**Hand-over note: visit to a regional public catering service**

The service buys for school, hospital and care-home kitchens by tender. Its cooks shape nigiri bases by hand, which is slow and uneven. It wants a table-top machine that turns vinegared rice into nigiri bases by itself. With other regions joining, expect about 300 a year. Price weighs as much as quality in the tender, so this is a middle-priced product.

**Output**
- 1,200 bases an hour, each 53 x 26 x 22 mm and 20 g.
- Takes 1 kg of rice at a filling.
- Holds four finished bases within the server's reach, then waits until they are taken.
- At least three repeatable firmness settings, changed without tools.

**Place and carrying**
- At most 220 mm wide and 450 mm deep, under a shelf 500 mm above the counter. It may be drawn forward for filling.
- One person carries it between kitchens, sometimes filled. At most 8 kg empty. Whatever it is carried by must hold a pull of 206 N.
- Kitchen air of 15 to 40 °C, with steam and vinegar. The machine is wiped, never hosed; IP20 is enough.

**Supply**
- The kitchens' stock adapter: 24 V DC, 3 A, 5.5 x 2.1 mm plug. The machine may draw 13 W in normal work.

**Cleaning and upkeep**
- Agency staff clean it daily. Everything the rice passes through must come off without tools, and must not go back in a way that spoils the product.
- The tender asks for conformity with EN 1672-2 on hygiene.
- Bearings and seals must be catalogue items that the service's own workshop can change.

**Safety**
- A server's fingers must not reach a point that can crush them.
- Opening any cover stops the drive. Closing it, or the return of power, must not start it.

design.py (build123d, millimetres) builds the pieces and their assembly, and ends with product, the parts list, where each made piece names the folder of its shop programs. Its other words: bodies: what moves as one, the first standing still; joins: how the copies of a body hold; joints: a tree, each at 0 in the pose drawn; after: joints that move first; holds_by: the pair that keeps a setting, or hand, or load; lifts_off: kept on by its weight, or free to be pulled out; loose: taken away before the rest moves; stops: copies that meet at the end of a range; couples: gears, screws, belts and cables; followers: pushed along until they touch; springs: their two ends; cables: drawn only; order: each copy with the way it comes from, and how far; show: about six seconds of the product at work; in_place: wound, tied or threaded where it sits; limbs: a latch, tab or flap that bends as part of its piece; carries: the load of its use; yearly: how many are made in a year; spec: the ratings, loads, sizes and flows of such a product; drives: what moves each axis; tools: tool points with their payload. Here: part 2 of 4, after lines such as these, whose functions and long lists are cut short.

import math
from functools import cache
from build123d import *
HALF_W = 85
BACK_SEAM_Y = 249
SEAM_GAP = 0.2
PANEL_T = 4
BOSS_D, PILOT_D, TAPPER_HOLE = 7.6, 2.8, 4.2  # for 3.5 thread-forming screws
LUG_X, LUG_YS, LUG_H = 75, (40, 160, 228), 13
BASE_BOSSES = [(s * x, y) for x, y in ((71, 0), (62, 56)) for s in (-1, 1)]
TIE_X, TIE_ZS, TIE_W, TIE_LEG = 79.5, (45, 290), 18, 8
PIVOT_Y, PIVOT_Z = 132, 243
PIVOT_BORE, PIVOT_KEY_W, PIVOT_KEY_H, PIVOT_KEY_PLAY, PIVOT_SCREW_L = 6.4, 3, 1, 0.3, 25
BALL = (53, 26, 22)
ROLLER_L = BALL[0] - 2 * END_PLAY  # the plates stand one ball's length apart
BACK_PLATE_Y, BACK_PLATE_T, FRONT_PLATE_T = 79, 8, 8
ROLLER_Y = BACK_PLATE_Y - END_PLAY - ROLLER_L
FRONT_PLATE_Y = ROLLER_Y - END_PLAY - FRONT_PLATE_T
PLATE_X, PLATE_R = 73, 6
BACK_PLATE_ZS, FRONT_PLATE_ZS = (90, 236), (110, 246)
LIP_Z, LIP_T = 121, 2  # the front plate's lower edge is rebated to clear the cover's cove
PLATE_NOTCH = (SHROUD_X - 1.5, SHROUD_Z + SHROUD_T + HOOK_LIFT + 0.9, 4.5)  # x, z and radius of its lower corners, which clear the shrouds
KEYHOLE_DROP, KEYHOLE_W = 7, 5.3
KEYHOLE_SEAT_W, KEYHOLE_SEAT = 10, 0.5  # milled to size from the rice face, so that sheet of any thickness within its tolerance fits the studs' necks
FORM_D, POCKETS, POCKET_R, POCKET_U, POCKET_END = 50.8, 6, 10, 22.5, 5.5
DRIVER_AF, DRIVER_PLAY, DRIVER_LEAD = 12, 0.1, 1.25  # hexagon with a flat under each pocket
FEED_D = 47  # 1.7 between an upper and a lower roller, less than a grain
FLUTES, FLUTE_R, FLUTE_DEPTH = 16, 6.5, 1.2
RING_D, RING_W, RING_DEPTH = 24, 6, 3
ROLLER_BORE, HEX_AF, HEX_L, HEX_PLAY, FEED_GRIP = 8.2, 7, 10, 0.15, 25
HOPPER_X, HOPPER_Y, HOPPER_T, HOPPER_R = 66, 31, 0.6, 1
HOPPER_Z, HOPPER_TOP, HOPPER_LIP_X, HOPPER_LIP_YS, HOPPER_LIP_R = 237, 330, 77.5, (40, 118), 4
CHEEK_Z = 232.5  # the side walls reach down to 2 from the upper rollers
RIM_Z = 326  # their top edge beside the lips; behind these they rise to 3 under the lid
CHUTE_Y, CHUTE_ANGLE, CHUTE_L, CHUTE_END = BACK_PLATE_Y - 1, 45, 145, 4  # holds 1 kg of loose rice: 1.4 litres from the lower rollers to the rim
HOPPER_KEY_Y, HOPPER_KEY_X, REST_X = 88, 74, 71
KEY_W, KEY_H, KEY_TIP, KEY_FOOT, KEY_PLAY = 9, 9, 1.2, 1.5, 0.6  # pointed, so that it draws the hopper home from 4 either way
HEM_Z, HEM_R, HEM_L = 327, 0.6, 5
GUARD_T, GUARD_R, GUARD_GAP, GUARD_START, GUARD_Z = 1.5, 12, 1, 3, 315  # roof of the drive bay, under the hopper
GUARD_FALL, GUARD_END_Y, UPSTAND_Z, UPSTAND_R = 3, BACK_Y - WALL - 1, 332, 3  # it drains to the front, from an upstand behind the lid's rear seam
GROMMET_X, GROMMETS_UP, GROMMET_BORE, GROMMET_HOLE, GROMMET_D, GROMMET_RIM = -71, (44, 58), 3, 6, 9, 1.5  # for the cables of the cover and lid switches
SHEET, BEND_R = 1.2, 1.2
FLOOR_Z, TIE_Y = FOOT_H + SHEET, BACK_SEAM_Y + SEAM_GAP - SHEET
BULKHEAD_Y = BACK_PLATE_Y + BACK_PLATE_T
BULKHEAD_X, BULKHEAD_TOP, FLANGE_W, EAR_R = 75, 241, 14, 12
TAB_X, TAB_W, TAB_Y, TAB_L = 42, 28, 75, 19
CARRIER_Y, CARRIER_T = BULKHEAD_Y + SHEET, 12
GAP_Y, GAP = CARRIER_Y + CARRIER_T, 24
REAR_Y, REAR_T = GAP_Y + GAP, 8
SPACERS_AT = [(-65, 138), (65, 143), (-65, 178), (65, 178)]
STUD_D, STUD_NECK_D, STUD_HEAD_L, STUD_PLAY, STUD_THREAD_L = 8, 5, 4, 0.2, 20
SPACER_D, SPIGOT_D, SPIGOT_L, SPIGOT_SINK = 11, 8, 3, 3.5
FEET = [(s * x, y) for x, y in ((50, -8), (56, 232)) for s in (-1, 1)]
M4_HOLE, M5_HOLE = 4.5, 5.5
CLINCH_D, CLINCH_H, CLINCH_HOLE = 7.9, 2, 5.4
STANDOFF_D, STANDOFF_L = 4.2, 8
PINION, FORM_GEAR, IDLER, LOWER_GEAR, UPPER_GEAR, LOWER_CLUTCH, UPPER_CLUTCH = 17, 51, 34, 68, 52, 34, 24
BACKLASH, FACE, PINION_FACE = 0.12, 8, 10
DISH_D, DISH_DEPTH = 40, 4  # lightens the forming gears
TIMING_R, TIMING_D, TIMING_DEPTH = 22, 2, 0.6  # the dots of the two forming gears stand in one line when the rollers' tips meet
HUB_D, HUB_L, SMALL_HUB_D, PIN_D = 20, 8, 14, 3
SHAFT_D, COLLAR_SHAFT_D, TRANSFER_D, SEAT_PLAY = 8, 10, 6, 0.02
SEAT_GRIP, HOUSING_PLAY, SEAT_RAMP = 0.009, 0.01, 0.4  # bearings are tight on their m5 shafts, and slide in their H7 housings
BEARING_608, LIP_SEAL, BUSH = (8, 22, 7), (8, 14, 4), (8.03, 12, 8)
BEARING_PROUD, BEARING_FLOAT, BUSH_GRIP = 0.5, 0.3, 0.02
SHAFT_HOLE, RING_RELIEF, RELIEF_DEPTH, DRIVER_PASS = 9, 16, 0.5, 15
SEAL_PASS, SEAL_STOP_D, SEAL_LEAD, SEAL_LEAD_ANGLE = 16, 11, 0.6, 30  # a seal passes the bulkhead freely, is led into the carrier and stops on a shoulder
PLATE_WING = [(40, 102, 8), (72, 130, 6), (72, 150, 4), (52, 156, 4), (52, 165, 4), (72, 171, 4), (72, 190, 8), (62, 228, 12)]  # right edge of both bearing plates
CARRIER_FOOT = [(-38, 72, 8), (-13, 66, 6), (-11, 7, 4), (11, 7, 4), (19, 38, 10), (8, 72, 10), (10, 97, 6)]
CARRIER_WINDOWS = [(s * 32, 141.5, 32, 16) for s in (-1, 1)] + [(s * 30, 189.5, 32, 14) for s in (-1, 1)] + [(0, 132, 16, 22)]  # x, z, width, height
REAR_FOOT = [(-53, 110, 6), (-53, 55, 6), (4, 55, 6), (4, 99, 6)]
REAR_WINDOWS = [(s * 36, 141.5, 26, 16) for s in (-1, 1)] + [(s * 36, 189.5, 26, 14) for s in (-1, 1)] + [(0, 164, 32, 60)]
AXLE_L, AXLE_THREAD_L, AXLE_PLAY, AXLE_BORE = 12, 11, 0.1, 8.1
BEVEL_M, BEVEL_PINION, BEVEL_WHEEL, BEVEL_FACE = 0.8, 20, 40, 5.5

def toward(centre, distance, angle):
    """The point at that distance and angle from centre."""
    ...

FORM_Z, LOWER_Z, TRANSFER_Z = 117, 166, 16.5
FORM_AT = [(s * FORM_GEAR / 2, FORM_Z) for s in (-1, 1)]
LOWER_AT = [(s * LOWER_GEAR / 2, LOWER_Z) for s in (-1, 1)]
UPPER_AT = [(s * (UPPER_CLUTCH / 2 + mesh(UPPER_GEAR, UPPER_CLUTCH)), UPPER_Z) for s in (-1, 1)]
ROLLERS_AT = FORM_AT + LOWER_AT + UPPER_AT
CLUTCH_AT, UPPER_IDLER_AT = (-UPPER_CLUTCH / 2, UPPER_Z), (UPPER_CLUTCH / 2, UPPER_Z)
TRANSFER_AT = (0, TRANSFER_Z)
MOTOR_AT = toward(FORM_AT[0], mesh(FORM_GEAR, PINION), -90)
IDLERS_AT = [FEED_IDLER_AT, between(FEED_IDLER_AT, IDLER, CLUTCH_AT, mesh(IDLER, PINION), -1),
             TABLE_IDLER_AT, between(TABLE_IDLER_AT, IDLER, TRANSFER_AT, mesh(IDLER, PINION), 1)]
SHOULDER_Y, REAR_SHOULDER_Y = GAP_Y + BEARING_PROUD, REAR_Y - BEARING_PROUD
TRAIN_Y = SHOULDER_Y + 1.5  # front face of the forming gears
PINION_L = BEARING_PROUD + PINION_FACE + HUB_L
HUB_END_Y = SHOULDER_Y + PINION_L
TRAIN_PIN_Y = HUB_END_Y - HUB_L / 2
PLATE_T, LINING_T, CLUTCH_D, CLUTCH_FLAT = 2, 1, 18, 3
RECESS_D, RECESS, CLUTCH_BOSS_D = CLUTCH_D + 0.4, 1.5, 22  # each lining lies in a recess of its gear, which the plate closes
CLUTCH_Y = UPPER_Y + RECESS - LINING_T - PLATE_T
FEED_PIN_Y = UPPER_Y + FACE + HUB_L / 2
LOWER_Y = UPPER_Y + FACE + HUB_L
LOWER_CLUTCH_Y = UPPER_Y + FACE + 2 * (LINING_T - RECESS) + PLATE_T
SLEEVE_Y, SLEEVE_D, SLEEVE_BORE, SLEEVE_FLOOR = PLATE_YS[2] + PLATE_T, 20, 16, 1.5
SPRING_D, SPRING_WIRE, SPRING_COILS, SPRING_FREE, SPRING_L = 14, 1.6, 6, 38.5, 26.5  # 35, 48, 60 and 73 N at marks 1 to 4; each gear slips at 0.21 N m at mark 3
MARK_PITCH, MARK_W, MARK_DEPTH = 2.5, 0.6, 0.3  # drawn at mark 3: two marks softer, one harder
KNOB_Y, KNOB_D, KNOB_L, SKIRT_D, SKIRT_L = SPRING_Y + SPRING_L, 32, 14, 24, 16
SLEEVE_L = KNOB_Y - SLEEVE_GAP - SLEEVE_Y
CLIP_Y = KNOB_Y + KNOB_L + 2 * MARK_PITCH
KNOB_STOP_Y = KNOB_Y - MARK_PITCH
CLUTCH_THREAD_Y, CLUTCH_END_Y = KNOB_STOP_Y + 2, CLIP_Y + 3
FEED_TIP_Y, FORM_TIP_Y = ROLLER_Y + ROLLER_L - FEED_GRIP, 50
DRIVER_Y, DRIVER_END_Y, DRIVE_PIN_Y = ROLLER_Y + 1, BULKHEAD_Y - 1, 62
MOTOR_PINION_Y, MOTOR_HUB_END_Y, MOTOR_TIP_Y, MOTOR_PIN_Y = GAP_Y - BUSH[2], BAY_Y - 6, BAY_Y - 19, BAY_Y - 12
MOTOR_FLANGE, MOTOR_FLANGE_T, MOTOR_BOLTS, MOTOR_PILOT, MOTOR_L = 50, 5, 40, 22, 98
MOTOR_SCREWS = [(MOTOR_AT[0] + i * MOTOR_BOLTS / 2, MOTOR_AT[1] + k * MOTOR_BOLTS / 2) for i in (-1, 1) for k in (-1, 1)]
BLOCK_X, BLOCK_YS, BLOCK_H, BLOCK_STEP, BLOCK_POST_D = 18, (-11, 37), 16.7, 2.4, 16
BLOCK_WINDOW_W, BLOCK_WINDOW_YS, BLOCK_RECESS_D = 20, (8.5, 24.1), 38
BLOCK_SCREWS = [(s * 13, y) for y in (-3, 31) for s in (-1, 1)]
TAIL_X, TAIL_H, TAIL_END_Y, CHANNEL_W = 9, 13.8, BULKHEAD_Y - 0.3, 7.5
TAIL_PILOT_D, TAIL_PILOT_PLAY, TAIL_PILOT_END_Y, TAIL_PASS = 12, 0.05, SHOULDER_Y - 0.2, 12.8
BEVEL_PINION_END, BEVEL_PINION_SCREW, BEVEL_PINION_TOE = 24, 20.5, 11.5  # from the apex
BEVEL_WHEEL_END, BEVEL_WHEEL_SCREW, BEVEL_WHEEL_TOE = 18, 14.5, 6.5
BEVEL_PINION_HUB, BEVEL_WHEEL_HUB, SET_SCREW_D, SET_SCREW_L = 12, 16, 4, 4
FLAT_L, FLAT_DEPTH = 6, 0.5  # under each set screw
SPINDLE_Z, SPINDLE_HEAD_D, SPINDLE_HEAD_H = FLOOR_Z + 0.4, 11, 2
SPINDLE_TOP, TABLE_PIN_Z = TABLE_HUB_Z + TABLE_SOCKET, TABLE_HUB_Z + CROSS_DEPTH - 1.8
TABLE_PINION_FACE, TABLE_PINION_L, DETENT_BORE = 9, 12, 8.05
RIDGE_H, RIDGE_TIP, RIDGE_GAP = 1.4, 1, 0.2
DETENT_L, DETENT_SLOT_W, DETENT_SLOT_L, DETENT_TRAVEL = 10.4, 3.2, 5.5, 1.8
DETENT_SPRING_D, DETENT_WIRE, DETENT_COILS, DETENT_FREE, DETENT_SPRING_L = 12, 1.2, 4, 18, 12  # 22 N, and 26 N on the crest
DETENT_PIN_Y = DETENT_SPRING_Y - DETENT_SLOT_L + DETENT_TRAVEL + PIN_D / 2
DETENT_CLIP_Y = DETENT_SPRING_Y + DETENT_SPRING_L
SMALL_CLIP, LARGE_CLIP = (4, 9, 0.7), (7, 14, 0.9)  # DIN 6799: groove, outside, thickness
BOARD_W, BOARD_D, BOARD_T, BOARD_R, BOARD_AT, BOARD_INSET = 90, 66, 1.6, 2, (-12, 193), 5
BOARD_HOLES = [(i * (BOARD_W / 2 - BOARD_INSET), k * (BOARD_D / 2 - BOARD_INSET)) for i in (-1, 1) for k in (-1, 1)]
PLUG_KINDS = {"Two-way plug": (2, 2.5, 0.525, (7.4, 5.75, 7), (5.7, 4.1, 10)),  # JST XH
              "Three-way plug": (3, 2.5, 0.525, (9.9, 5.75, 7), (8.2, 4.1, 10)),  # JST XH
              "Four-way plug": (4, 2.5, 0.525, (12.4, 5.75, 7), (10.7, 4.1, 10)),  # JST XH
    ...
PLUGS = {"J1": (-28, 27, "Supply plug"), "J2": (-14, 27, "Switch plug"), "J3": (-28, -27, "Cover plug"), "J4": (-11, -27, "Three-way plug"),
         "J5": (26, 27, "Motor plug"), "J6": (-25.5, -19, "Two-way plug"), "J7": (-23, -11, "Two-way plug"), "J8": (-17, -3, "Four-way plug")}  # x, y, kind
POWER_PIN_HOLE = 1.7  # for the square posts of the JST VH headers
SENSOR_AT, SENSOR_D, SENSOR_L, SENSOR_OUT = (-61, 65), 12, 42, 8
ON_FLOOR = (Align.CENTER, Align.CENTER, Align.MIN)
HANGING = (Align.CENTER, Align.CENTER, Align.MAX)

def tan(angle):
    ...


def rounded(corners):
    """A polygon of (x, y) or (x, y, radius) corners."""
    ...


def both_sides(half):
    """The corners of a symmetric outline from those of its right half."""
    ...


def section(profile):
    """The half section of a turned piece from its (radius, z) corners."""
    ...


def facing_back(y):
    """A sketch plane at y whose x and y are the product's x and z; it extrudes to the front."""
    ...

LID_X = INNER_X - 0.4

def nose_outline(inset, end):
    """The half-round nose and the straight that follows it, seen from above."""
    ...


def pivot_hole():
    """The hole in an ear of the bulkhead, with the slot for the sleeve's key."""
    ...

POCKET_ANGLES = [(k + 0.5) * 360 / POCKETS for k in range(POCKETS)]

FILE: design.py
def make_forming_roller():
    """Alike at both ends and on each flat of its bore: however it goes on, on either side, its tips meet those of its mate."""
    bore = DRIVER_AF + DRIVER_PLAY
    with BuildPart() as pocket:
        with BuildSketch(Plane.YZ.offset(POCKET_U)) as mouth:
            with Locations((0, ROLLER_L / 2)):
                SlotCenterToCenter(ROLLER_L - 2 * POCKET_END, 2 * POCKET_R, rotation=90)
        extrude(amount=POCKET_R)
        half = mouth.sketch.split(Plane.XZ)
        revolve(half, Axis((POCKET_U, 0, 0), (0, 0, 1)))
    with BuildPart() as roller:
        Cylinder(FORM_D / 2, ROLLER_L, align=ON_FLOOR, rotation=(0, 0, POCKET_ANGLES[0]))
        for angle in POCKET_ANGLES:
            add(pocket.part.rotate(Axis.Z, angle), mode=Mode.SUBTRACT)
        # Hexagon bore with a lead-in at each end
        with BuildSketch():
            RegularPolygon(bore / 2, POCKETS, major_radius=False)
        extrude(amount=ROLLER_L, mode=Mode.SUBTRACT)
        Cone(bore / 2 + DRIVER_LEAD, bore / 2 - 1, DRIVER_LEAD + 1, align=ON_FLOOR, mode=Mode.SUBTRACT)
        with Locations((0, 0, ROLLER_L)):
            Cone(bore / 2 - 1, bore / 2 + DRIVER_LEAD, DRIVER_LEAD + 1, align=HANGING, mode=Mode.SUBTRACT)
    return roller.part


DRIVER_L, DRIVER_BORE_L, DRIVER_TIP_R, DRIVER_NOSE = DRIVER_END_Y - DRIVER_Y, DRIVER_END_Y - FORM_TIP_Y + 1, 5, 2
DRIVER_PIN_Z, REAM_STOCK, REAM_SHORT = DRIVE_PIN_Y - DRIVER_Y, 0.2, 1


def make_roller_driver():
    """A hexagon cap, pinned on a forming shaft; its flats press the roller's bore with 6 MPa at the drive's peak."""
    r, floor = SHAFT_D / 2, DRIVER_L - DRIVER_BORE_L
    with BuildPart() as driver:
        add(turned([(0, 0), (DRIVER_TIP_R, 0), (DRIVER_TIP_R + DRIVER_NOSE, DRIVER_NOSE), (DRIVER_TIP_R + DRIVER_NOSE, DRIVER_L), *blind_bore(r, DRIVER_L, floor)], [(PIN_D, DRIVER_PIN_Z)]))
        with BuildSketch():
            RegularPolygon(DRIVER_AF / 2, POCKETS, major_radius=False)
        extrude(amount=DRIVER_L, mode=Mode.INTERSECT)
    return driver.part


def feed_outline():
    with BuildSketch() as outline:
        Circle(FEED_D / 2)
        with PolarLocations(FEED_D / 2 - FLUTE_DEPTH + FLUTE_R, FLUTES):
            Circle(FLUTE_R, mode=Mode.SUBTRACT)
    return outline.sketch


FEED_HEX_Z = FEED_TIP_Y - ROLLER_Y - 1


def make_feed_roller():
    with BuildPart() as roller:
        extrude(feed_outline(), amount=ROLLER_L)
        with BuildSketch():
            Circle((RING_D + RING_W) / 2)
            Circle((RING_D - RING_W) / 2, mode=Mode.SUBTRACT)
        extrude(amount=RING_DEPTH, mode=Mode.SUBTRACT)
        # Socket, short enough for a bottle brush, with a hexagon at its end and room for the broach's chips
        with Locations((0, 0, ROLLER_L)):
            Cylinder(ROLLER_BORE / 2, ROLLER_L - FEED_HEX_Z - HEX_L, align=HANGING, mode=Mode.SUBTRACT)
            Cylinder((HEX_AF + HEX_PLAY) / 2, ROLLER_L - FEED_HEX_Z + 2, align=HANGING, mode=Mode.SUBTRACT)
            Cone(ROLLER_BORE / 2, ROLLER_BORE / 2 + 0.6, 0.6, align=HANGING, mode=Mode.SUBTRACT)
        with BuildSketch(Plane.XY.offset(FEED_HEX_Z)):
            RegularPolygon((HEX_AF + HEX_PLAY) / 2, 6, major_radius=False)
        extrude(amount=HEX_L, mode=Mode.SUBTRACT)
    return roller.part


def make_rice_ball():
    with BuildPart() as ball:
        Box(*BALL, align=ON_FLOOR)
        fillet(ball.edges().filter_by(Axis.Z), 11)
        fillet(ball.faces().sort_by(Axis.Z)[-1].edges(), 10)
        fillet(ball.faces().sort_by(Axis.Z)[0].edges(), 4)
    return ball.part


def back_plate_outline():
    """Seen from the front, in (x, z)."""
    return rounded(both_sides([(PLATE_X, z, PLATE_R) for z in BACK_PLATE_ZS]))


def front_plate_outline():
    """Seen from the front, in (x, z)."""
    low, high = FRONT_PLATE_ZS
    return rounded(both_sides([(PLATE_NOTCH[0], low, PLATE_R), PLATE_NOTCH, (PLATE_X, PLATE_NOTCH[1], PLATE_R), (PLATE_X, high, PLATE_R)]))


STUD_PASS = STUD_D + 0.4
STUD_SLOT_L = STUD_D + 0.8
BACK_PLATE_HOLES = [(at, DRIVER_PASS) for at in FORM_AT] + [(at, SHAFT_HOLE) for at in LOWER_AT + UPPER_AT]


def stud_slot(at):
    """It rests on a stud and lets the warm polyethylene plate grow sideways, in (x, z)."""
    with BuildSketch() as slot:
        with Locations(at):
            SlotOverall(STUD_SLOT_L, STUD_PASS)
    return slot.sketch


def make_back_roller_plate():
    """Its rice face is at z = 0, with the plate below it."""
    with BuildPart() as plate:
        extrude(back_plate_outline(), amount=-BACK_PLATE_T)
        for at, d in BACK_PLATE_HOLES:
            with Locations(at):
                Hole(d / 2)
        for at in SPACERS_AT:
            extrude(stud_slot(at), amount=-BACK_PLATE_T, mode=Mode.SUBTRACT)
    return plate.part


def keyhole(at):
    """It passes a stud's head and drops onto its neck, in (x, z)."""
    with BuildSketch() as hole:
        with Locations((at[0], at[1] - KEYHOLE_DROP)):
            Circle(STUD_PASS / 2)
        with Locations((at[0], at[1] + STUD_NECK_D / 2)):
            RectangleRounded(KEYHOLE_W, KEYHOLE_DROP + STUD_NECK_D / 2 + 2, STUD_NECK_D / 2, align=(Align.CENTER, Align.MAX))
    return hole.sketch


def keyhole_seat(at):
    """The land round a keyhole, on which the stud's head slides, in (x, z)."""
    with BuildSketch() as seat:
        with Locations((at[0], at[1] - KEYHOLE_DROP / 2)):
            SlotCenterToCenter(KEYHOLE_DROP, KEYHOLE_SEAT_W, rotation=90)
    return seat.sketch


def make_front_roller_plate():
    """Its front face is at z = 0, with the plate below it; the heads of the four studs take the rice's push."""
    with BuildPart() as plate:
        extrude(front_plate_outline(), amount=-FRONT_PLATE_T)
        with Locations((0, LIP_Z)):
            Box(2 * PLATE_X, LIP_Z - FRONT_PLATE_ZS[0], FRONT_PLATE_T - LIP_T, align=(Align.CENTER, Align.MAX, Align.MAX), mode=Mode.SUBTRACT)
        for at in SPACERS_AT:
            extrude(keyhole(at), amount=-FRONT_PLATE_T, mode=Mode.SUBTRACT)
            extrude(keyhole_seat(at), amount=-KEYHOLE_SEAT, mode=Mode.SUBTRACT)
    return plate.part


def on_chute(along, above):
    """(y, z) of a point that lies so far up the hopper's slope and so far above its underside."""
    return toward(toward((CHUTE_Y, HOPPER_Z), along, CHUTE_ANGLE), above, CHUTE_ANGLE + 90)


HOPPER_BEND_Z = HOPPER_TOP - HOPPER_T - HOPPER_R


def hopper_side(lip_top):
    """The corners of a side wall in (y, z), from the top of the slope round to its foot."""
    top, foot = on_chute(CHUTE_L, CHUTE_END), on_chute(0, CHUTE_END)
    y0, y1 = HOPPER_LIP_YS
    return [top, (y1 + top[1] - RIM_Z, top[1]), (y1, RIM_Z), (y1, lip_top), (y0, lip_top), (y0, RIM_Z), (HOPPER_Y, RIM_Z),
            (HOPPER_Y, CHEEK_Z), on_chute(up_to(CHEEK_Z, CHUTE_END), CHUTE_END), foot]


def channel(half, height, t, r):
    """A bent U section, open toward +y, with its outside on y = 0."""
    return rounded([(half, height), (half, 0, r + t), (-half, 0, r + t), (-half, height), (t - half, height), (t - half, t, r), (half - t, t, r), (half - t, height)])


def make_hopper():
    up_slope = Vector(0, *toward((0, 0), 1, CHUTE_ANGLE))
    with BuildPart() as hopper:
        extrude(Plane((0, CHUTE_Y, HOPPER_Z), (1, 0, 0), -up_slope).offset(60) * channel(HOPPER_X, 130, HOPPER_T, HOPPER_R), amount=CHUTE_L + 70, dir=up_slope)
        extrude(Plane.YZ * rounded([on_chute(0, 0), on_chute(CHUTE_L, 0), *hopper_side(HOPPER_BEND_Z)]), amount=HOPPER_X + 1, both=True, mode=Mode.INTERSECT)
        # Lips that rest on the side panels, each notched for the panel's key
        x, z = HOPPER_X - HOPPER_T, HOPPER_TOP - HOPPER_T
        for s in (-1, 1):
            lip = [(s * x, HOPPER_BEND_Z - 0.5), (s * x, HOPPER_TOP, HOPPER_R + HOPPER_T), (s * HOPPER_LIP_X, HOPPER_TOP), (s * HOPPER_LIP_X, z), (s * HOPPER_X, z, HOPPER_R), (s * HOPPER_X, HOPPER_BEND_Z - 0.5)]
            extrude(facing_back(HOPPER_LIP_YS[1]) * rounded(lip), amount=HOPPER_LIP_YS[1] - HOPPER_LIP_YS[0], dir=(0, -1, 0))
            with Locations((s * HOPPER_LIP_X, HOPPER_KEY_Y, HOPPER_TOP)):
                Box(2 * (HOPPER_LIP_X - HOPPER_KEY_X + 1), KEY_W + KEY_PLAY, 4, mode=Mode.SUBTRACT)
        fillet([hopper.edges().sort_by_distance((s * HOPPER_LIP_X, y, HOPPER_TOP - HOPPER_T / 2))[0] for s in (-1, 1) for y in HOPPER_LIP_YS], HOPPER_LIP_R)
    return hopper.part


def make_hopper_front():
    """Its top edge, over which a finger lifts the lid, is hemmed outward."""
    with BuildPart() as wall:
        with BuildSketch(Plane.YZ):
            with Locations((HEM_Z, HOPPER_T + HEM_R)):
                Circle(HEM_R + HOPPER_T)
                Circle(HEM_R, mode=Mode.SUBTRACT)
                Rectangle(HEM_L, HEM_L, align=(Align.MAX, Align.CENTER), mode=Mode.SUBTRACT)
            for length, above in ((HEM_Z - HOPPER_Z, 0), (HEM_L, HOPPER_T + 2 * HEM_R)):
                with Locations((HEM_Z, above)):
                    Rectangle(length, HOPPER_T, align=(Align.MAX, Align.MIN))
        extrude(amount=HOPPER_X, both=True)
    return wall.part


def up_to(z, above):
    """How far up the hopper's slope a line that far above its underside reaches z."""
    return (z - on_chute(0, above)[1]) / math.sin(math.radians(CHUTE_ANGLE))


def under_guard(y, below=0):
    """(y, z) of the point at y that lies so far below the underside of the bay guard's slope."""
    foot = on_chute(0, -GUARD_GAP - GUARD_T - below)
    return y, foot[1] + (y - foot[0]) * tan(CHUTE_ANGLE)


GUARD_BEND = CHUTE_ANGLE - GUARD_FALL
GUARD_KNEE_UP = up_to(GUARD_Z, -GUARD_GAP)


def guard_line(above, start, end_y):
    """Foot, knee and rear end in (y, z) of a line that runs so far above the bay guard's top."""
    y, z = on_chute(GUARD_KNEE_UP + above * tan(GUARD_BEND / 2), above - GUARD_GAP)
    return [on_chute(start, above - GUARD_GAP), (y, z, GUARD_R + GUARD_T + above), (end_y, z + (end_y - y) * tan(GUARD_FALL))]


def guard_band(grow, end_y):
    """The bay guard's slope and roof in (y, z), grown all round."""
    return rounded(guard_line(grow, GUARD_START - grow, end_y) + guard_line(-GUARD_T - grow, GUARD_START - grow, end_y)[::-1])


def on_guard(up):
    """In the middle of the bay guard's wall at a grommet, with z toward the hopper."""
    return Location((GROMMET_X, *on_chute(up, -GUARD_GAP - GUARD_T / 2)), (CHUTE_ANGLE, 0, 0))


def make_bay_guard():
    """Sealed to the side panels and the bulkhead, it keeps rice, drips and steam out of the drive bay, and is wiped clean with lid and hopper off."""
    faces = ((0, GUARD_END_Y - GUARD_T, UPSTAND_R), (-GUARD_T, GUARD_END_Y, UPSTAND_R + GUARD_T))
    top, bottom = ([*guard_line(above, GUARD_START, y)[:2], (*guard_line(above, GUARD_START, y)[2], radius), (y, UPSTAND_Z)] for above, y, radius in faces)
    with BuildPart() as guard:
        extrude(Plane.YZ * rounded(top + bottom[::-1]), amount=LID_X, both=True)
        with Locations([on_guard(up) for up in GROMMETS_UP]):
            Cylinder(GROMMET_HOLE / 2, 2 * GUARD_T, mode=Mode.SUBTRACT)
    return guard.part


# ================================================================ Frame
BOARD_POSTS = [(BOARD_AT[0] + x, BOARD_AT[1] + y) for x, y in BOARD_HOLES]
TAB_SCREWS = [(s * TAB_X, TAB_Y) for s in (-1, 1)]
LUG_SCREWS = [(s * LUG_X, y) for s in (-1, 1) for y in LUG_YS]
FLOOR_CLINCHES = [(at, CLINCH_HOLE) for at in FEET] + [(at, STANDOFF_D) for at in BOARD_POSTS]


def floor_outline():
    with BuildSketch() as outline:
        add(nose_outline(PANEL_T + 0.5, BACK_SEAM_Y - SEAM_GAP))
        fillet(outline.vertices().group_by(Axis.Y)[-1], 3)
        for places, d in ((BASE_BOSSES + LUG_SCREWS + BLOCK_SCREWS, TAPPER_HOLE), (TAB_SCREWS, M4_HOLE)):
            with Locations(places):
                Circle(d / 2, mode=Mode.SUBTRACT)
    return outline.sketch


def make_floor_plate():
    with BuildPart() as plate:
        extrude(floor_outline(), amount=SHEET)
        for at, d in FLOOR_CLINCHES:
            with Locations(at):
                Hole(d / 2)
    return plate.part


WEB_FOOT = FLOOR_Z + SHEET + BEND_R + 1.5
WEB_HOLES = [(at, SEAL_PASS) for at in ROLLERS_AT] + [(at, M5_HOLE) for at in SPACERS_AT] + [(SENSOR_AT, SENSOR_D + 0.3)]
FLANGE_CORNERS = [(BULKHEAD_Y + FLANGE_W, WEB_FOOT, 3), (BULKHEAD_Y + FLANGE_W, PIVOT_Z - 38, 10), (PIVOT_Y - 6, PIVOT_Z - EAR_R, 6), (PIVOT_Y + EAR_R, PIVOT_Z - EAR_R, 8),
                  (PIVOT_Y + EAR_R, PIVOT_Z + EAR_R, 8), (PIVOT_Y - EAR_R, PIVOT_Z + EAR_R, 10), (BULKHEAD_Y + 8, BULKHEAD_TOP, 4)]  # (y, z)


def make_bulkhead():
    """The wall between rice and drive; its side flanges carry the handle."""
    with BuildPart() as wall:
        extrude(Pos(0, BULKHEAD_Y, WEB_FOOT) * channel(BULKHEAD_X, 70, SHEET, BEND_R), amount=PIVOT_Z + EAR_R)
        extrude(Plane.YZ * rounded([(BULKHEAD_Y - 1, WEB_FOOT), *FLANGE_CORNERS, (BULKHEAD_Y - 1, BULKHEAD_TOP)]), amount=HALF_W, both=True, mode=Mode.INTERSECT)
        y, z = BULKHEAD_Y + SHEET, FLOOR_Z + SHEET
        tab = rounded([(y, WEB_FOOT), (y, FLOOR_Z, BEND_R + SHEET), (y - TAB_L, FLOOR_Z), (y - TAB_L, z), (BULKHEAD_Y, z, BEND_R), (BULKHEAD_Y, WEB_FOOT)])
        for x, _ in TAB_SCREWS:
            extrude(Plane.YZ.offset(x) * tab, amount=TAB_W / 2, both=True)
        with BuildSketch(Plane.XY.offset(FLOOR_Z)):
            with Locations(TAB_SCREWS):
                Circle(CLINCH_HOLE / 2)
        extrude(amount=SHEET, mode=Mode.SUBTRACT)
        with BuildSketch(facing_back(y)):
            for at, d in WEB_HOLES:
                with Locations(at):
                    Circle(d / 2)
            with Locations((0, TRANSFER_Z - 5)):
                SlotCenterToCenter(10, TAIL_PASS, rotation=90)
        extrude(amount=SHEET, mode=Mode.SUBTRACT)
        extrude(Plane.YZ * Pos(PIVOT_Y, PIVOT_Z) * pivot_hole(), amount=HALF_W, both=True, mode=Mode.SUBTRACT)
    return wall.part


TIE_HOLES = [(0, CLINCH_HOLE), (-LUG_X, TAPPER_HOLE), (LUG_X, TAPPER_HOLE)]  # place along the tie, diameter


def make_rear_tie():
    """A channel along z; its origin is the middle of the face on which the back cover bears."""
    with BuildPart() as tie:
        extrude(channel(TIE_W / 2, TIE_LEG, SHEET, BEND_R), amount=TIE_X, both=True)
        for z, d in TIE_HOLES:
            with Locations((0, 0, z)):
                Cylinder(d / 2, 4 * SHEET, rotation=(90, 0, 0), mode=Mode.SUBTRACT)
    return tie.part


def from_behind(points):
    """(x, z) of the product as they lie on a plate whose z points to the back."""
    return [(p[0], -p[1], *p[2:]) for p in points]


def carrier_outline():
    with BuildSketch() as outline:
        add(rounded(from_behind(CARRIER_FOOT + both_sides(PLATE_WING))))
        for x, y, w, h in from_behind(CARRIER_WINDOWS):
            with Locations((x, y)):
                RectangleRounded(w, h, 6, mode=Mode.SUBTRACT)
    return outline.sketch


def rear_plate_outline():
    with BuildSketch() as outline:
        add(rounded(REAR_FOOT + both_sides(PLATE_WING)[:-1]))
        for x, y, w, h in REAR_WINDOWS:
            with Locations((x, y)):
                RectangleRounded(w, h, 6, mode=Mode.SUBTRACT)
    return outline.sketch


SEAT_DEPTH, HOUSING_D = BEARING_608[2] - BEARING_PROUD, BEARING_608[1] + HOUSING_PLAY
LEAD_IN = 0.4
# Stepped bores of the two bearing plates: places, then (diameter, depth) from the gear side; the last one goes through
CARRIER_BORES = [(from_behind(ROLLERS_AT), [(HOUSING_D, SEAT_DEPTH), (RING_RELIEF, SEAT_DEPTH + RELIEF_DEPTH), (SEAL_STOP_D, CARRIER_T)]),
                 (from_behind([CLUTCH_AT]), [(HOUSING_D, SEAT_DEPTH), (RING_RELIEF, CARRIER_T)]),
                 (from_behind([MOTOR_AT]), [(BUSH[1] - BUSH_GRIP, BUSH[2]), (SHAFT_HOLE, CARRIER_T)]),
                 (from_behind([TRANSFER_AT]), [(TAIL_PILOT_D, CARRIER_T)]),
                 (from_behind(SPACERS_AT), [(SPIGOT_D, SPIGOT_SINK), (M5_HOLE, CARRIER_T)])]
REAR_BORES = [(ROLLERS_AT + [CLUTCH_AT], [(HOUSING_D, SEAT_DEPTH + BEARING_FLOAT), (RING_RELIEF, REAR_T)]),
              ([MOTOR_AT], [(MOTOR_PILOT, REAR_T)]),
              (SPACERS_AT[::3], [(SPIGOT_D, SPIGOT_SINK), (M5_HOLE, REAR_T)]),  # two spacers across the diagonal set the plates to each other
              (SPACERS_AT[1:3], [(SPIGOT_D + 0.4, SPIGOT_SINK), (M5_HOLE, REAR_T)])]
CARRIER_TAPS = [(from_behind(IDLERS_AT), 6)]
REAR_TAPS = [([UPPER_IDLER_AT], 6), (MOTOR_SCREWS, 4)]


def bearing_plate(outline, thickness, bores, taps):
    """Its gear side is at z = 0, with the plate below it."""
    with BuildPart() as plate:
        extrude(outline, amount=-thickness)
        for places, steps in bores:
            with Locations(places):
                for d, depth in steps:
                    Cylinder(d / 2, depth, align=HANGING, mode=Mode.SUBTRACT)
                Cone(steps[0][0] / 2, steps[0][0] / 2 + LEAD_IN, LEAD_IN, align=HANGING, mode=Mode.SUBTRACT)
        for places, d in taps:
            with Locations(places):
                Hole(d / 2)
    return plate.part


def make_bearing_carrier():
    with BuildPart() as carrier:
        add(bearing_plate(carrier_outline(), CARRIER_T, CARRIER_BORES, CARRIER_TAPS))
        # Seats for 8 x 14 x 4 shaft seals, bored from the front
        with Locations([(x, y, -CARRIER_T) for x, y in from_behind(ROLLERS_AT)]):
            Cylinder(LIP_SEAL[1] / 2, LIP_SEAL[2], align=ON_FLOOR, mode=Mode.SUBTRACT)
            Cone(LIP_SEAL[1] / 2 + SEAL_LEAD * tan(SEAL_LEAD_ANGLE), LIP_SEAL[1] / 2, SEAL_LEAD, align=ON_FLOOR, mode=Mode.SUBTRACT)
    return carrier.part


def make_rear_plate():
    return bearing_plate(rear_plate_outline(), REAR_T, REAR_BORES, REAR_TAPS)


def stepped(*steps, start=0, bore=0, edge=0.4):
    """The (radius, z) corners of a turned piece from its (diameter, end z) steps, with both ends and the bore chamfered and a ramp up to each seat."""
    corners, z = [], start
    for k, (d, end) in enumerate(steps):
        lead_in = lambda other: SEAT_RAMP * any(0 < size - d < 0.3 for size, _ in other)
        corners, z = corners + [(d / 2, z + lead_in(steps[:k][-1:])), (d / 2, end - lead_in(steps[k + 1:k + 2]))], end
    (r0, z0), (r1, z1) = corners[0], corners[-1]
    outside = [(r0 - edge, z0), (r0, z0 + edge), *corners[1:-1], (r1, z1 - edge), (r1 - edge, z1)]
    r = bore / 2
    return [(r + edge, z0), *outside, (r + edge, z1), (r, z1 - edge), (r, z0 + edge)] if bore else [(0, z0), *outside, (0, z1)]


def turned(profile, cross_holes=()):
    """A turned piece with (diameter, z) holes across it along y."""
    with BuildPart() as piece:
        revolve(section(profile), Axis.Z)
        for d, z in cross_holes:
            with Locations((0, 0, z)):
                Cylinder(d / 2, 2 * HUB_D, rotation=(90, 0, 0), mode=Mode.SUBTRACT)
    return piece.part

def blind_bore(r, mouth, floor):
    """The (radius, z) corners of a reamed bore from its chamfered mouth down to its floor, and of the drilled hole beyond."""
    drilled = r - REAM_STOCK / 2
    return [(r + 0.3, mouth), (r, mouth - 0.3), (r, floor), (drilled, floor), (drilled, floor - REAM_SHORT), (0, floor - REAM_SHORT)]


def hexagon_end(length):
    """What is milled away to leave a hexagon on the end of a round."""
    with BuildPart() as chips:
        with BuildSketch():
            Circle(SHAFT_D)
            RegularPolygon(HEX_AF / 2, 6, major_radius=False, mode=Mode.SUBTRACT)
        extrude(amount=length)
    return chips.part


SPACER_PROFILE = stepped((SPIGOT_D - 0.03, 0), (SPACER_D, GAP), (SPIGOT_D - 0.03, GAP + SPIGOT_L), start=-SPIGOT_L, bore=5, edge=0.3)


def make_spacer():
    """Tapped M5 right through."""
    return turned(SPACER_PROFILE)


STUD_Y = FRONT_PLATE_Y + KEYHOLE_SEAT - STUD_PLAY - STUD_HEAD_L
STUD_SHOULDER, STUD_SEAT = FRONT_PLATE_Y + FRONT_PLATE_T - STUD_Y, BULKHEAD_Y - STUD_Y
STUD_PROFILE = stepped((STUD_D, STUD_HEAD_L), (STUD_NECK_D, STUD_SHOULDER), (STUD_D, STUD_SEAT), (5, STUD_SEAT + STUD_THREAD_L), edge=0.6)


def make_plate_stud():
    """Carries both roller plates, the front one in its neck, and draws bulkhead, carrier and spacer together."""
    with BuildPart() as stud:
        add(turned(STUD_PROFILE))
        add(hexagon_end(STUD_HEAD_L), mode=Mode.SUBTRACT)
    return stud.part


BLOCK_BORE, BLOCK_HEAD_BORE, BLOCK_HEAD_DEPTH, BLOCK_SHAFT_BORE = 8.05, 12, 2.5, 6.1


def block_outline():
    return rounded(both_sides([(BLOCK_X, BLOCK_YS[0], 3), (BLOCK_X, BLOCK_YS[1], 3), (TAIL_X, BLOCK_YS[1], 3.5), (TAIL_X, TAIL_PILOT_END_Y)]))


def block_window():
    return rounded(both_sides([(BLOCK_WINDOW_W / 2, y, 3.5) for y in BLOCK_WINDOW_YS]))


def block_channel():
    return rounded(both_sides([(CHANNEL_W / 2, y, 3.5) for y in (BLOCK_YS[1], TAIL_END_Y)]))


def block_recess():
    """Room for the bevel wheel's teeth, round the post that it rests on."""
    with BuildSketch() as recess:
        with Locations((0, (BLOCK_YS[0] + BLOCK_RECESS_D / 2) / 2)):
            Rectangle(2 * BLOCK_X, BLOCK_RECESS_D / 2 - BLOCK_YS[0])
        Circle(BLOCK_POST_D / 2, mode=Mode.SUBTRACT)
    return recess.sketch


def make_table_block():
    """Plain bearings for the table's spindle and for both ends of the transfer shaft, which are reamed in line."""
    axis = (0, TRANSFER_Z - FLOOR_Z)
    with BuildPart() as block:
        extrude(block_outline(), amount=BLOCK_H)
        extrude(block_window(), amount=BLOCK_H, mode=Mode.SUBTRACT)
        extrude(Pos(0, 0, BLOCK_H) * block_recess(), amount=-BLOCK_STEP, mode=Mode.SUBTRACT)
        Cylinder(BLOCK_BORE / 2, BLOCK_H, align=ON_FLOOR, mode=Mode.SUBTRACT)
        Cylinder(BLOCK_HEAD_BORE / 2, BLOCK_HEAD_DEPTH, align=ON_FLOOR, mode=Mode.SUBTRACT)
        with Locations(BLOCK_SCREWS):
            Cylinder(PILOT_D / 2, BLOCK_H, align=ON_FLOOR, mode=Mode.SUBTRACT)
        # Tail, with a channel for the shaft
        with BuildSketch(facing_back(TAIL_END_Y)):
            with Locations((0, TAIL_H)):
                Rectangle(2 * BLOCK_X, BLOCK_H, align=(Align.CENTER, Align.MIN))
        extrude(amount=TAIL_END_Y - BLOCK_YS[1], mode=Mode.SUBTRACT)
        extrude(Pos(0, 0, axis[1] - CHANNEL_W / 2) * block_channel(), amount=BLOCK_H, mode=Mode.SUBTRACT)
        # Pilot
        with BuildSketch(facing_back(TAIL_PILOT_END_Y)):
            Rectangle(2 * BLOCK_X, 2 * BLOCK_H)
            with Locations(axis):
                Circle((TAIL_PILOT_D - TAIL_PILOT_PLAY) / 2, mode=Mode.SUBTRACT)
        extrude(amount=TAIL_PILOT_END_Y - TAIL_END_Y, mode=Mode.SUBTRACT)
        chamfer(block.faces().sort_by(Axis.Y)[-1].edges(), LEAD_IN)
        with BuildSketch(facing_back(TAIL_PILOT_END_Y)):
            with Locations(axis):
                Circle(BLOCK_SHAFT_BORE / 2)
        extrude(amount=TAIL_PILOT_END_Y - BLOCK_WINDOW_YS[1], mode=Mode.SUBTRACT)
        with Locations(Location((0, TAIL_PILOT_END_Y, axis[1]), (-90, 0, 0))):
            Cone(BLOCK_SHAFT_BORE / 2, BLOCK_SHAFT_BORE / 2 + LEAD_IN, LEAD_IN, align=HANGING, mode=Mode.SUBTRACT)
    return block.part


# ================================================================ Shafts
def shaft_profile(tip, *steps):
    """A shaft from its tip through (diameter, end) steps at the product's y; its origin is the tip."""
    return stepped(*[(d, y - tip) for d, y in steps])


SEAT_D, SLIP_D, MIDDLE_D = SHAFT_D + SEAT_GRIP, SHAFT_D - SEAT_PLAY, COLLAR_SHAFT_D - SEAT_PLAY
SEAT_Y, REAR_SEAT_Y = SHOULDER_Y - BEARING_608[2] - 0.3, REAR_SHOULDER_Y + BEARING_608[2] + 0.5
NOSE_D, NOSE_L = 7.7, 8.5  # leads seal and driver onto the forming shaft
FORM_SHAFT = shaft_profile(FORM_TIP_Y, (NOSE_D, FORM_TIP_Y + NOSE_L), (SLIP_D, SEAT_Y), (SEAT_D, SHOULDER_Y), (MIDDLE_D, REAR_SHOULDER_Y), (SEAT_D, REAR_SEAT_Y))
FORM_SHAFT_HOLES = [(PIN_D, y - FORM_TIP_Y) for y in (DRIVE_PIN_Y, TRAIN_PIN_Y)]
FEED_SHAFT = shaft_profile(FEED_TIP_Y, (SLIP_D, SEAT_Y), (SEAT_D, SHOULDER_Y), (MIDDLE_D, REAR_SHOULDER_Y), (SEAT_D, REAR_SEAT_Y), (SLIP_D, LOWER_Y + FACE))
FEED_SHAFT_HOLES = [(PIN_D, FEED_PIN_Y - FEED_TIP_Y)]
CLUTCH_TIP_Y = SHOULDER_Y - BEARING_608[2] - 0.5
CLUTCH_SHAFT = shaft_profile(CLUTCH_TIP_Y, (SEAT_D, HUB_END_Y), (MIDDLE_D, REAR_SHOULDER_Y), (SEAT_D, REAR_SEAT_Y), (SLIP_D, KNOB_STOP_Y),
                             (4.6, CLUTCH_THREAD_Y), (6, CLIP_Y), (4, CLIP_Y + 0.75), (6, CLUTCH_END_Y))
CLUTCH_SHAFT_HOLES = [(PIN_D, TRAIN_PIN_Y - CLUTCH_TIP_Y)]
TRANSFER_TIP_Y = BEVEL_PINION_TOE + 0.5
TRANSFER_SHAFT = shaft_profile(TRANSFER_TIP_Y, (TRANSFER_D - SEAT_PLAY, SHOULDER_Y), (MIDDLE_D, TRAIN_Y), (SLIP_D, DETENT_CLIP_Y),
                               (LARGE_CLIP[0], DETENT_CLIP_Y + LARGE_CLIP[2] + 0.05), (SLIP_D, DETENT_CLIP_Y + 3.5))
TRANSFER_SHAFT_HOLES = [(PIN_D, DETENT_PIN_Y - TRANSFER_TIP_Y)]
SPINDLE = stepped((SPINDLE_HEAD_D, SPINDLE_HEAD_H), (SLIP_D, SPINDLE_TOP - SPINDLE_Z))
SPINDLE_HOLES = [(PIN_D, TABLE_PIN_Z - SPINDLE_Z)]
# Flats for the bevel gears' set screws: distance from the axis, z of the middle
TRANSFER_FLAT = (TRANSFER_D / 2 - FLAT_DEPTH, BEVEL_PINION_SCREW - TRANSFER_TIP_Y)
SPINDLE_FLAT = (SHAFT_D / 2 - FLAT_DEPTH, TRANSFER_Z + BEVEL_WHEEL_SCREW - SPINDLE_Z)


def flatted(profile, cross_holes, flat):
    """A shaft with a flat on its -y side."""
    with BuildPart() as shaft:
        add(turned(profile, cross_holes))
        with Locations((0, -flat[0], flat[1])):
            Box(SHAFT_D, SHAFT_D, FLAT_L, align=(Align.CENTER, Align.MAX, Align.CENTER), mode=Mode.SUBTRACT)
    return shaft.part


def make_forming_shaft():
    return turned(FORM_SHAFT, FORM_SHAFT_HOLES)


def make_feed_shaft():
    with BuildPart() as shaft:
        add(turned(FEED_SHAFT, FEED_SHAFT_HOLES))
        add(hexagon_end(HEX_L), mode=Mode.SUBTRACT)
    return shaft.part


def make_clutch_shaft():
    """The flat keys the clutch plates, and its front end is their shoulder; the step down to the thread stops the knob."""
    with BuildPart() as shaft:
        add(turned(CLUTCH_SHAFT, CLUTCH_SHAFT_HOLES))
        with Locations((CLUTCH_FLAT, 0, CLUTCH_Y - CLUTCH_TIP_Y)):
            Box(SHAFT_D, SHAFT_D, KNOB_STOP_Y - CLUTCH_Y, align=(Align.MIN, Align.CENTER, Align.MIN), mode=Mode.SUBTRACT)
    return shaft.part


def make_transfer_shaft():
    return flatted(TRANSFER_SHAFT, TRANSFER_SHAFT_HOLES, TRANSFER_FLAT)


def make_table_spindle():
    return flatted(SPINDLE, SPINDLE_HOLES, SPINDLE_FLAT)


# ================================================================ Gears
def flank(teeth, radius):
    """Half the angle that a 20 degree involute tooth of module 1 takes up at that radius."""
    involute = lambda a: math.tan(a) - a
    base = teeth / 2 * math.cos(math.radians(20))
    return math.degrees((math.pi / 2 - BACKLASH) / teeth + involute(math.radians(20)) - involute(math.acos(min(base / radius, 1))))


def gear_outline(teeth):
    """Module 1, with a tooth on +x."""
    root, tip = teeth / 2 - 1.25, teeth / 2 + 1
    foot = max(root, teeth / 2 * math.cos(math.radians(20)))
    radii = (foot, (foot + tip) / 2, tip)
    with BuildSketch() as outline:
        with BuildLine():
            for k in range(teeth):
                at = lambda r, side, k=k: toward((0, 0), r, k * 360 / teeth + side * flank(teeth, r))
                for side in (-1, 1):
                    ThreePointArc(*(at(r, side) for r in radii))
                    if foot > root:
                        Line(at(root, side), at(foot, side))
                RadiusArc(at(tip, -1), at(tip, 1), -tip)
                RadiusArc(at(root, 1), at(root, -1, k + 1), -root)
        make_face()
    return outline.sketch


IDLER_L = AXLE_L - 2 * AXLE_PLAY
IDLER_BOSS = (IDLER_L - PINION_FACE) / 2
CLUTCH_BOSS = LOWER_Y - LOWER_CLUTCH_Y
# teeth, bore, (diameter, end) of each step with None for the toothed one, z of the cross pin
GEARS = {"Pinion": (PINION, SHAFT_D, [(11, BEARING_PROUD), (None, BEARING_PROUD + PINION_FACE), (SMALL_HUB_D, PINION_L)], TRAIN_PIN_Y - SHOULDER_Y),
         "Table pinion": (PINION, DETENT_BORE, [(None, TABLE_PINION_FACE), (SMALL_HUB_D, TABLE_PINION_L)], None),
         "Forming gear": (FORM_GEAR, COLLAR_SHAFT_D, [(None, FACE), (HUB_D, HUB_END_Y - TRAIN_Y)], TRAIN_PIN_Y - TRAIN_Y),
         "Idler gear": (IDLER, AXLE_BORE, [(SMALL_HUB_D, IDLER_BOSS), (None, IDLER_L - IDLER_BOSS), (SMALL_HUB_D, IDLER_L)], None),
         "Upper idler gear": (UPPER_CLUTCH, AXLE_BORE, [(SMALL_HUB_D, IDLER_BOSS), (None, IDLER_L - IDLER_BOSS), (SMALL_HUB_D, IDLER_L)], None),
         "Upper feed gear": (UPPER_GEAR, SHAFT_D, [(None, FACE), (HUB_D, FACE + HUB_L)], FACE + HUB_L / 2),
         "Lower feed gear": (LOWER_GEAR, SHAFT_D, [(None, FACE), (HUB_D, FACE + HUB_L)], FACE + HUB_L / 2),
         "Upper clutch gear": (UPPER_CLUTCH, AXLE_BORE, [(None, FACE)], None),
         "Lower clutch gear": (LOWER_CLUTCH, AXLE_BORE, [(None, FACE), (CLUTCH_BOSS_D, FACE + CLUTCH_BOSS)], None)}
# (diameter, depth) of the hollow in a gear's low face and in its high face
HOLLOWS = {"Forming gear": [(DISH_D, DISH_DEPTH), None], "Upper clutch gear": [(RECESS_D, RECESS)] * 2, "Lower clutch gear": [(RECESS_D, RECESS)] * 2}


def gear_blank(name):
    teeth, bore, steps, _ = GEARS[name]
    corners = stepped(*[(d or teeth + 2, end) for d, end in steps], bore=bore, edge=0.3)
    if name == "Pinion":  # its low boss bears on the inner ring, and has no chamfer
        return [corners[0], (corners[2][0], 0), *corners[3:]]
    (low, high), r, end = HOLLOWS.get(name, (None, None)), bore / 2, steps[-1][1]
    if high:
        corners[-3:-1] = [(high[0] / 2, end), (high[0] / 2, end - high[1]), (r + 0.3, end - high[1]), (r, end - high[1] - 0.3)]
    if low:
        corners = [(low[0] / 2, 0), *corners[1:-1], (r, low[1] + 0.3), (r + 0.3, low[1]), (low[0] / 2, low[1])]
    return corners


def spur_gear(name):
    teeth, _, steps, pin = GEARS[name]
    with BuildPart() as gear:
        add(turned(gear_blank(name), [(PIN_D, pin)] if pin else []))
        extrude(Pos(0, 0, -1) * gear_outline(teeth), amount=steps[-1][1] + 2, dir=(0, 0, 1), mode=Mode.INTERSECT)
    return gear.part


def make_pinion():
    return spur_gear("Pinion")


VEE_W = RIDGE_TIP + 2 * (RIDGE_H - RIDGE_GAP)


def make_table_pinion():
    """The vee across its hub takes the detent collar's ridge."""
    with BuildPart() as pinion:
        add(spur_gear("Table pinion"))
        vee = rounded([(0, TABLE_PINION_L - VEE_W / 2), (VEE_W, TABLE_PINION_L + VEE_W / 2), (-VEE_W, TABLE_PINION_L + VEE_W / 2)])
        extrude(Plane.YZ * vee, amount=SMALL_HUB_D, both=True, mode=Mode.SUBTRACT)
    return pinion.part


DETENT_PROFILE = stepped((SMALL_HUB_D, DETENT_L), bore=DETENT_BORE, edge=0.3)


def make_detent_collar():
    """Its origin is the crest of its ridge; the slot at its other end slides on the transfer shaft's cross pin."""
    with BuildPart() as collar:
        add(turned(DETENT_PROFILE))
        for s in (-1, 1):
            beside_ridge = rounded([(s * RIDGE_TIP / 2, 0), (s * SMALL_HUB_D, 0), (s * SMALL_HUB_D, RIDGE_H), (s * (RIDGE_TIP / 2 + RIDGE_H), RIDGE_H)])
            extrude(Plane.YZ * beside_ridge, amount=SMALL_HUB_D, both=True, mode=Mode.SUBTRACT)
        with Locations((0, 0, DETENT_L)):
            Box(DETENT_SLOT_W, 2 * SMALL_HUB_D, DETENT_SLOT_L, align=HANGING, mode=Mode.SUBTRACT)
    return collar.part


def make_detent_spring():
    return ring(DETENT_SPRING_D - 2 * DETENT_WIRE, DETENT_SPRING_D, DETENT_SPRING_L)


MOTOR_TEETH = [SHOULDER_Y + BEARING_PROUD + k * PINION_FACE - MOTOR_PINION_Y for k in (0, 1)]
MOTOR_PINION_L, MOTOR_BORE_L, MOTOR_PIN_Z = MOTOR_HUB_END_Y - MOTOR_PINION_Y, MOTOR_HUB_END_Y - MOTOR_TIP_Y + 0.5, MOTOR_PIN_Y - MOTOR_PINION_Y
MOTOR_PINION_STEPS = [(SLIP_D, MOTOR_TEETH[0]), (PINION + 2, MOTOR_TEETH[1]), (SMALL_HUB_D, MOTOR_PINION_L)]
RUN_OUT_R = 0.8  # undercut for the grinding wheel
RUN_OUT = [(SLIP_D / 2, MOTOR_TEETH[0] - 2), (SLIP_D / 2 - 0.25, MOTOR_TEETH[0] - 1), (SLIP_D / 2 - 0.25, MOTOR_TEETH[0], RUN_OUT_R)]


def make_motor_pinion():
    """Its journal runs in a bush in the carrier, which takes four fifths of the tooth force off the gearmotor."""
    corners = stepped(*MOTOR_PINION_STEPS)
    blank = corners[:3] + RUN_OUT + corners[4:-1] + blind_bore(SHAFT_D / 2, MOTOR_PINION_L, MOTOR_PINION_L - MOTOR_BORE_L)
    with BuildPart() as pinion:
        add(turned(blank, [(PIN_D, MOTOR_PIN_Z)]))
        extrude(Pos(0, 0, -1) * gear_outline(PINION), amount=MOTOR_PINION_L + 2, dir=(0, 0, 1), mode=Mode.INTERSECT)
    return pinion.part


TIMING_DOTS = [(s * TIMING_R, 0, FACE) for s in (-1, 1)]


def make_forming_gear():
    with BuildPart() as gear:
        add(spur_gear("Forming gear"))
        with Locations(TIMING_DOTS):
            Hole(TIMING_D / 2, TIMING_DEPTH)
    return gear.part


def make_idler_gear():
    return spur_gear("Idler gear")


def make_upper_idler_gear():
    return spur_gear("Upper idler gear")


def make_upper_feed_gear():
    return spur_gear("Upper feed gear")


def make_lower_feed_gear():
    return spur_gear("Lower feed gear")


def make_upper_clutch_gear():
    return spur_gear("Upper clutch gear")


def make_lower_clutch_gear():
    return spur_gear("Lower clutch gear")


def bevel_gear(teeth, mate, bore, hub, toe, end, screw_z):
    """A stock straight bevel gear with the apex of its cones at the origin, a tooth on +x and a tapped hole toward -y."""
    cone = math.atan2(teeth, mate)
    inward = 1 - BEVEL_FACE / (BEVEL_M * math.hypot(teeth, mate) / 2)
    virtual = teeth / math.cos(cone)
    heel = lambda up, k=1: (k * BEVEL_M * (teeth / 2 + up * math.cos(cone)), k * BEVEL_M * (mate / 2 - up * math.sin(cone)))

    def gap(k):
        corners = []
        for side, ups in ((1, (-1.25, -0.4, 0.3, 1.3)), (-1, (1.3, 0.3, -0.4, -1.25))):
            for up in ups:
                radius = virtual / 2 + up
                r, z = heel(up, k)
                corners.append((r, side * k * BEVEL_M * radius * math.radians(180 / virtual - flank(virtual, radius)), z))
        return Wire.make_polygon(corners)

    back = heel(-3)
    with BuildPart() as gear:
        revolve(section([(bore / 2, toe), (heel(-1.7, inward)[0], toe), heel(1, inward), heel(1), back, (hub / 2, back[1]), (hub / 2, end), (bore / 2, end)]), Axis.Z)
        with Locations((0, -hub / 2, screw_z)):
            Cylinder(SET_SCREW_D / 2, hub, rotation=(90, 0, 0), mode=Mode.SUBTRACT)
        space = Solid.make_loft([gap(inward - 0.05), gap(1.05)], ruled=True)
        add([space.rotate(Axis.Z, (k + 0.5) * 360 / teeth) for k in range(teeth)], mode=Mode.SUBTRACT)
    return gear.part


def make_bevel_pinion():
    return bevel_gear(BEVEL_PINION, BEVEL_WHEEL, TRANSFER_D, BEVEL_PINION_HUB, BEVEL_PINION_TOE, BEVEL_PINION_END, BEVEL_PINION_SCREW)


def make_bevel_wheel():
    return bevel_gear(BEVEL_WHEEL, BEVEL_PINION, SHAFT_D, BEVEL_WHEEL_HUB, BEVEL_WHEEL_TOE, BEVEL_WHEEL_END, BEVEL_WHEEL_SCREW)


# ================================================================ Double slip clutch and hardness knob
def clutch_plate_outline():
    with BuildSketch() as hole:
        Circle(SHAFT_D / 2 + 0.1)
        with Locations((CLUTCH_FLAT + 0.1, 0)):
            Rectangle(SHAFT_D, SHAFT_D, align=(Align.MIN, Align.CENTER), mode=Mode.SUBTRACT)
    with BuildSketch() as outline:
        Circle(CLUTCH_D / 2)
        add(hole.sketch, mode=Mode.SUBTRACT)
    return outline.sketch


def make_clutch_plate():
    with BuildPart() as plate:
        extrude(clutch_plate_outline(), amount=PLATE_T)
    return plate.part


MARKS = [KNOB_Y - SKIRT_L - SLEEVE_Y + k * MARK_PITCH for k in (-1, 0, 1, 2)]  # marks 4 to 1, read at the knob's edge
SLEEVE_OUTSIDE = [(SLEEVE_D / 2 - 0.4, 0), (SLEEVE_D / 2, 0.4), (SLEEVE_D / 2, SLEEVE_L - 0.4), (SLEEVE_D / 2 - 0.4, SLEEVE_L)]
SLEEVE_INSIDE = [(SLEEVE_BORE / 2, SLEEVE_L), (SLEEVE_BORE / 2, SLEEVE_FLOOR), (ROLLER_BORE / 2, SLEEVE_FLOOR), (ROLLER_BORE / 2, 0)]


def make_scale_sleeve():
    with BuildPart() as sleeve:
        revolve(section(SLEEVE_OUTSIDE + SLEEVE_INSIDE), Axis.Z)
        with BuildSketch(Plane.XZ):
            with Locations([(SLEEVE_D / 2, z) for z in MARKS]):
                Rectangle(2 * MARK_DEPTH, MARK_W)
        revolve(axis=Axis.Z, mode=Mode.SUBTRACT)
    return sleeve.part


SKIRT_BORE, KNOB_FLUTES, KNOB_FLUTE_R, KNOB_FLUTE_DEPTH = SLEEVE_D + 0.4, 8, 4.5, 1.5
KNOB_PROFILE = [(SKIRT_BORE / 2, -SKIRT_L), (SKIRT_D / 2, -SKIRT_L), (SKIRT_D / 2, -2), (KNOB_D / 2, -2), (KNOB_D / 2, KNOB_L - 1), (KNOB_D / 2 - 1, KNOB_L), (3, KNOB_L), (3, 0), (SKIRT_BORE / 2, 0)]


def make_hardness_knob():
    """Tapped M6; its origin is the spring's seat, and its white skirt is the pointer."""
    with BuildPart() as knob:
        revolve(section(KNOB_PROFILE), Axis.Z)
        with PolarLocations(KNOB_D / 2 - KNOB_FLUTE_DEPTH + KNOB_FLUTE_R, KNOB_FLUTES):
            Cylinder(KNOB_FLUTE_R, 2 * KNOB_L, mode=Mode.SUBTRACT)
    return knob.part


def ring(bore, outside, length):
    with BuildPart() as piece:
        Cylinder(outside / 2, length, align=ON_FLOOR)
        Cylinder(bore / 2, length, align=ON_FLOOR, mode=Mode.SUBTRACT)
    return piece.part


def make_clutch_spring():
    return ring(SPRING_D - 2 * SPRING_WIRE, SPRING_D, SPRING_L)


def plug_pin(ref, pin):
    """Where a pin of a plug lies on the board."""
    x, y, kind = PLUGS[ref]
    pins, pitch, row, _, _ = PLUG_KINDS[kind]
    return x + (pin - (pins + 1) / 2) * pitch, y + row


def make_control_board():
    with BuildPart() as board:
        with BuildSketch():
            RectangleRounded(BOARD_W, BOARD_D, BOARD_R)
            with Locations(BOARD_HOLES):
                Circle(1.6, mode=Mode.SUBTRACT)
            with Locations([plug_pin(ref, pin) for ref in ("J1", "J2") for pin in (1, 2)]):
                Circle(POWER_PIN_HOLE / 2, mode=Mode.SUBTRACT)
        extrude(amount=BOARD_T)
    return board.part


# ================================================================ Bought parts
def screw(d, length, head, socket=0, point=0):
    """A screw from its head's (radius, z) corners, with a hexagon socket or a cross recess."""
    top = head[-1][1]
    tip = [(0.35, -length), (d / 2, point - length)] if point else [(0.385 * d, -length), (d / 2, 0.12 * d - length)]
    with BuildPart() as piece:
        revolve(section([(0, -length), *tip, (d / 2, 0), *head, (0, top)]), Axis.Z)
        with BuildSketch(Plane.XY.offset(top)):
            if socket:
                RegularPolygon(socket / 2, 6, major_radius=False)
            else:
                Rectangle(d, d / 4)
                Rectangle(d / 4, d)
        extrude(amount=-0.55 * top, mode=Mode.SUBTRACT)
    return piece.part


def cap_screw(d, length, head_d, socket):
    return screw(d, length, [(head_d / 2, 0), (head_d / 2, 0.9 * d), (head_d / 2 - 0.4, d)], socket)


def button_screw_m4(length):
    return screw(4, length, [(3.8, 0), (3.8, 0.33), (3.45, 0.88), (1.6, 2.2)], 2.5)


def make_pivot_screw():
    """ISO 7380 M6."""
    return screw(6, PIVOT_SCREW_L, [(5.25, 0), (5.25, 0.5), (4.75, 1.3), (2.3, 3.3)], 4)


def make_housing_screw():
    return screw(3.5, 13, [(3.3, 0), (3.3, 1.68), (2.25, 2.9)], point=2.8)


def make_switch_screw():
    return screw(2.9, 9.5, [(2.75, 0), (2.75, 1.39), (1.8, 2.41)], point=2.32)


def make_board_screw():
    return screw(3, 6, [(2.8, 0), (2.8, 1.08), (1.6, 2.4)])


def make_thumbscrew():
    return turned(stepped((4, 0), (16, 6), start=-10))


def make_idler_axle():
    """ISO 7379 shoulder screw, 8 x 12 with an M6 thread; its origin is under the head."""
    with BuildPart() as axle:
        add(turned(stepped((6, -AXLE_L), (SHAFT_D - SEAT_PLAY, 0), (13, 5.5), start=-AXLE_L - AXLE_THREAD_L)))
        with BuildSketch(Plane.XY.offset(5.5)):
            RegularPolygon(2, 6, major_radius=False)
        extrude(amount=-3.3, mode=Mode.SUBTRACT)
    return axle.part


def make_set_screw():
    """ISO 4026; its origin is the middle of its top."""
    with BuildPart() as piece:
        add(turned([(0, -SET_SCREW_L), (0.385 * SET_SCREW_D, -SET_SCREW_L), (SET_SCREW_D / 2, 0.12 * SET_SCREW_D - SET_SCREW_L), (SET_SCREW_D / 2, 0), (0, 0)]))
        with BuildSketch():
            RegularPolygon(1, 6, major_radius=False)
        extrude(amount=-1.6, mode=Mode.SUBTRACT)
    return piece.part


def make_clinch_nut():
    return turned([(2, -0.9), (CLINCH_HOLE / 2, -0.9), (CLINCH_HOLE / 2, 0), (CLINCH_D / 2, 0), (CLINCH_D / 2, CLINCH_H), (2, CLINCH_H)])
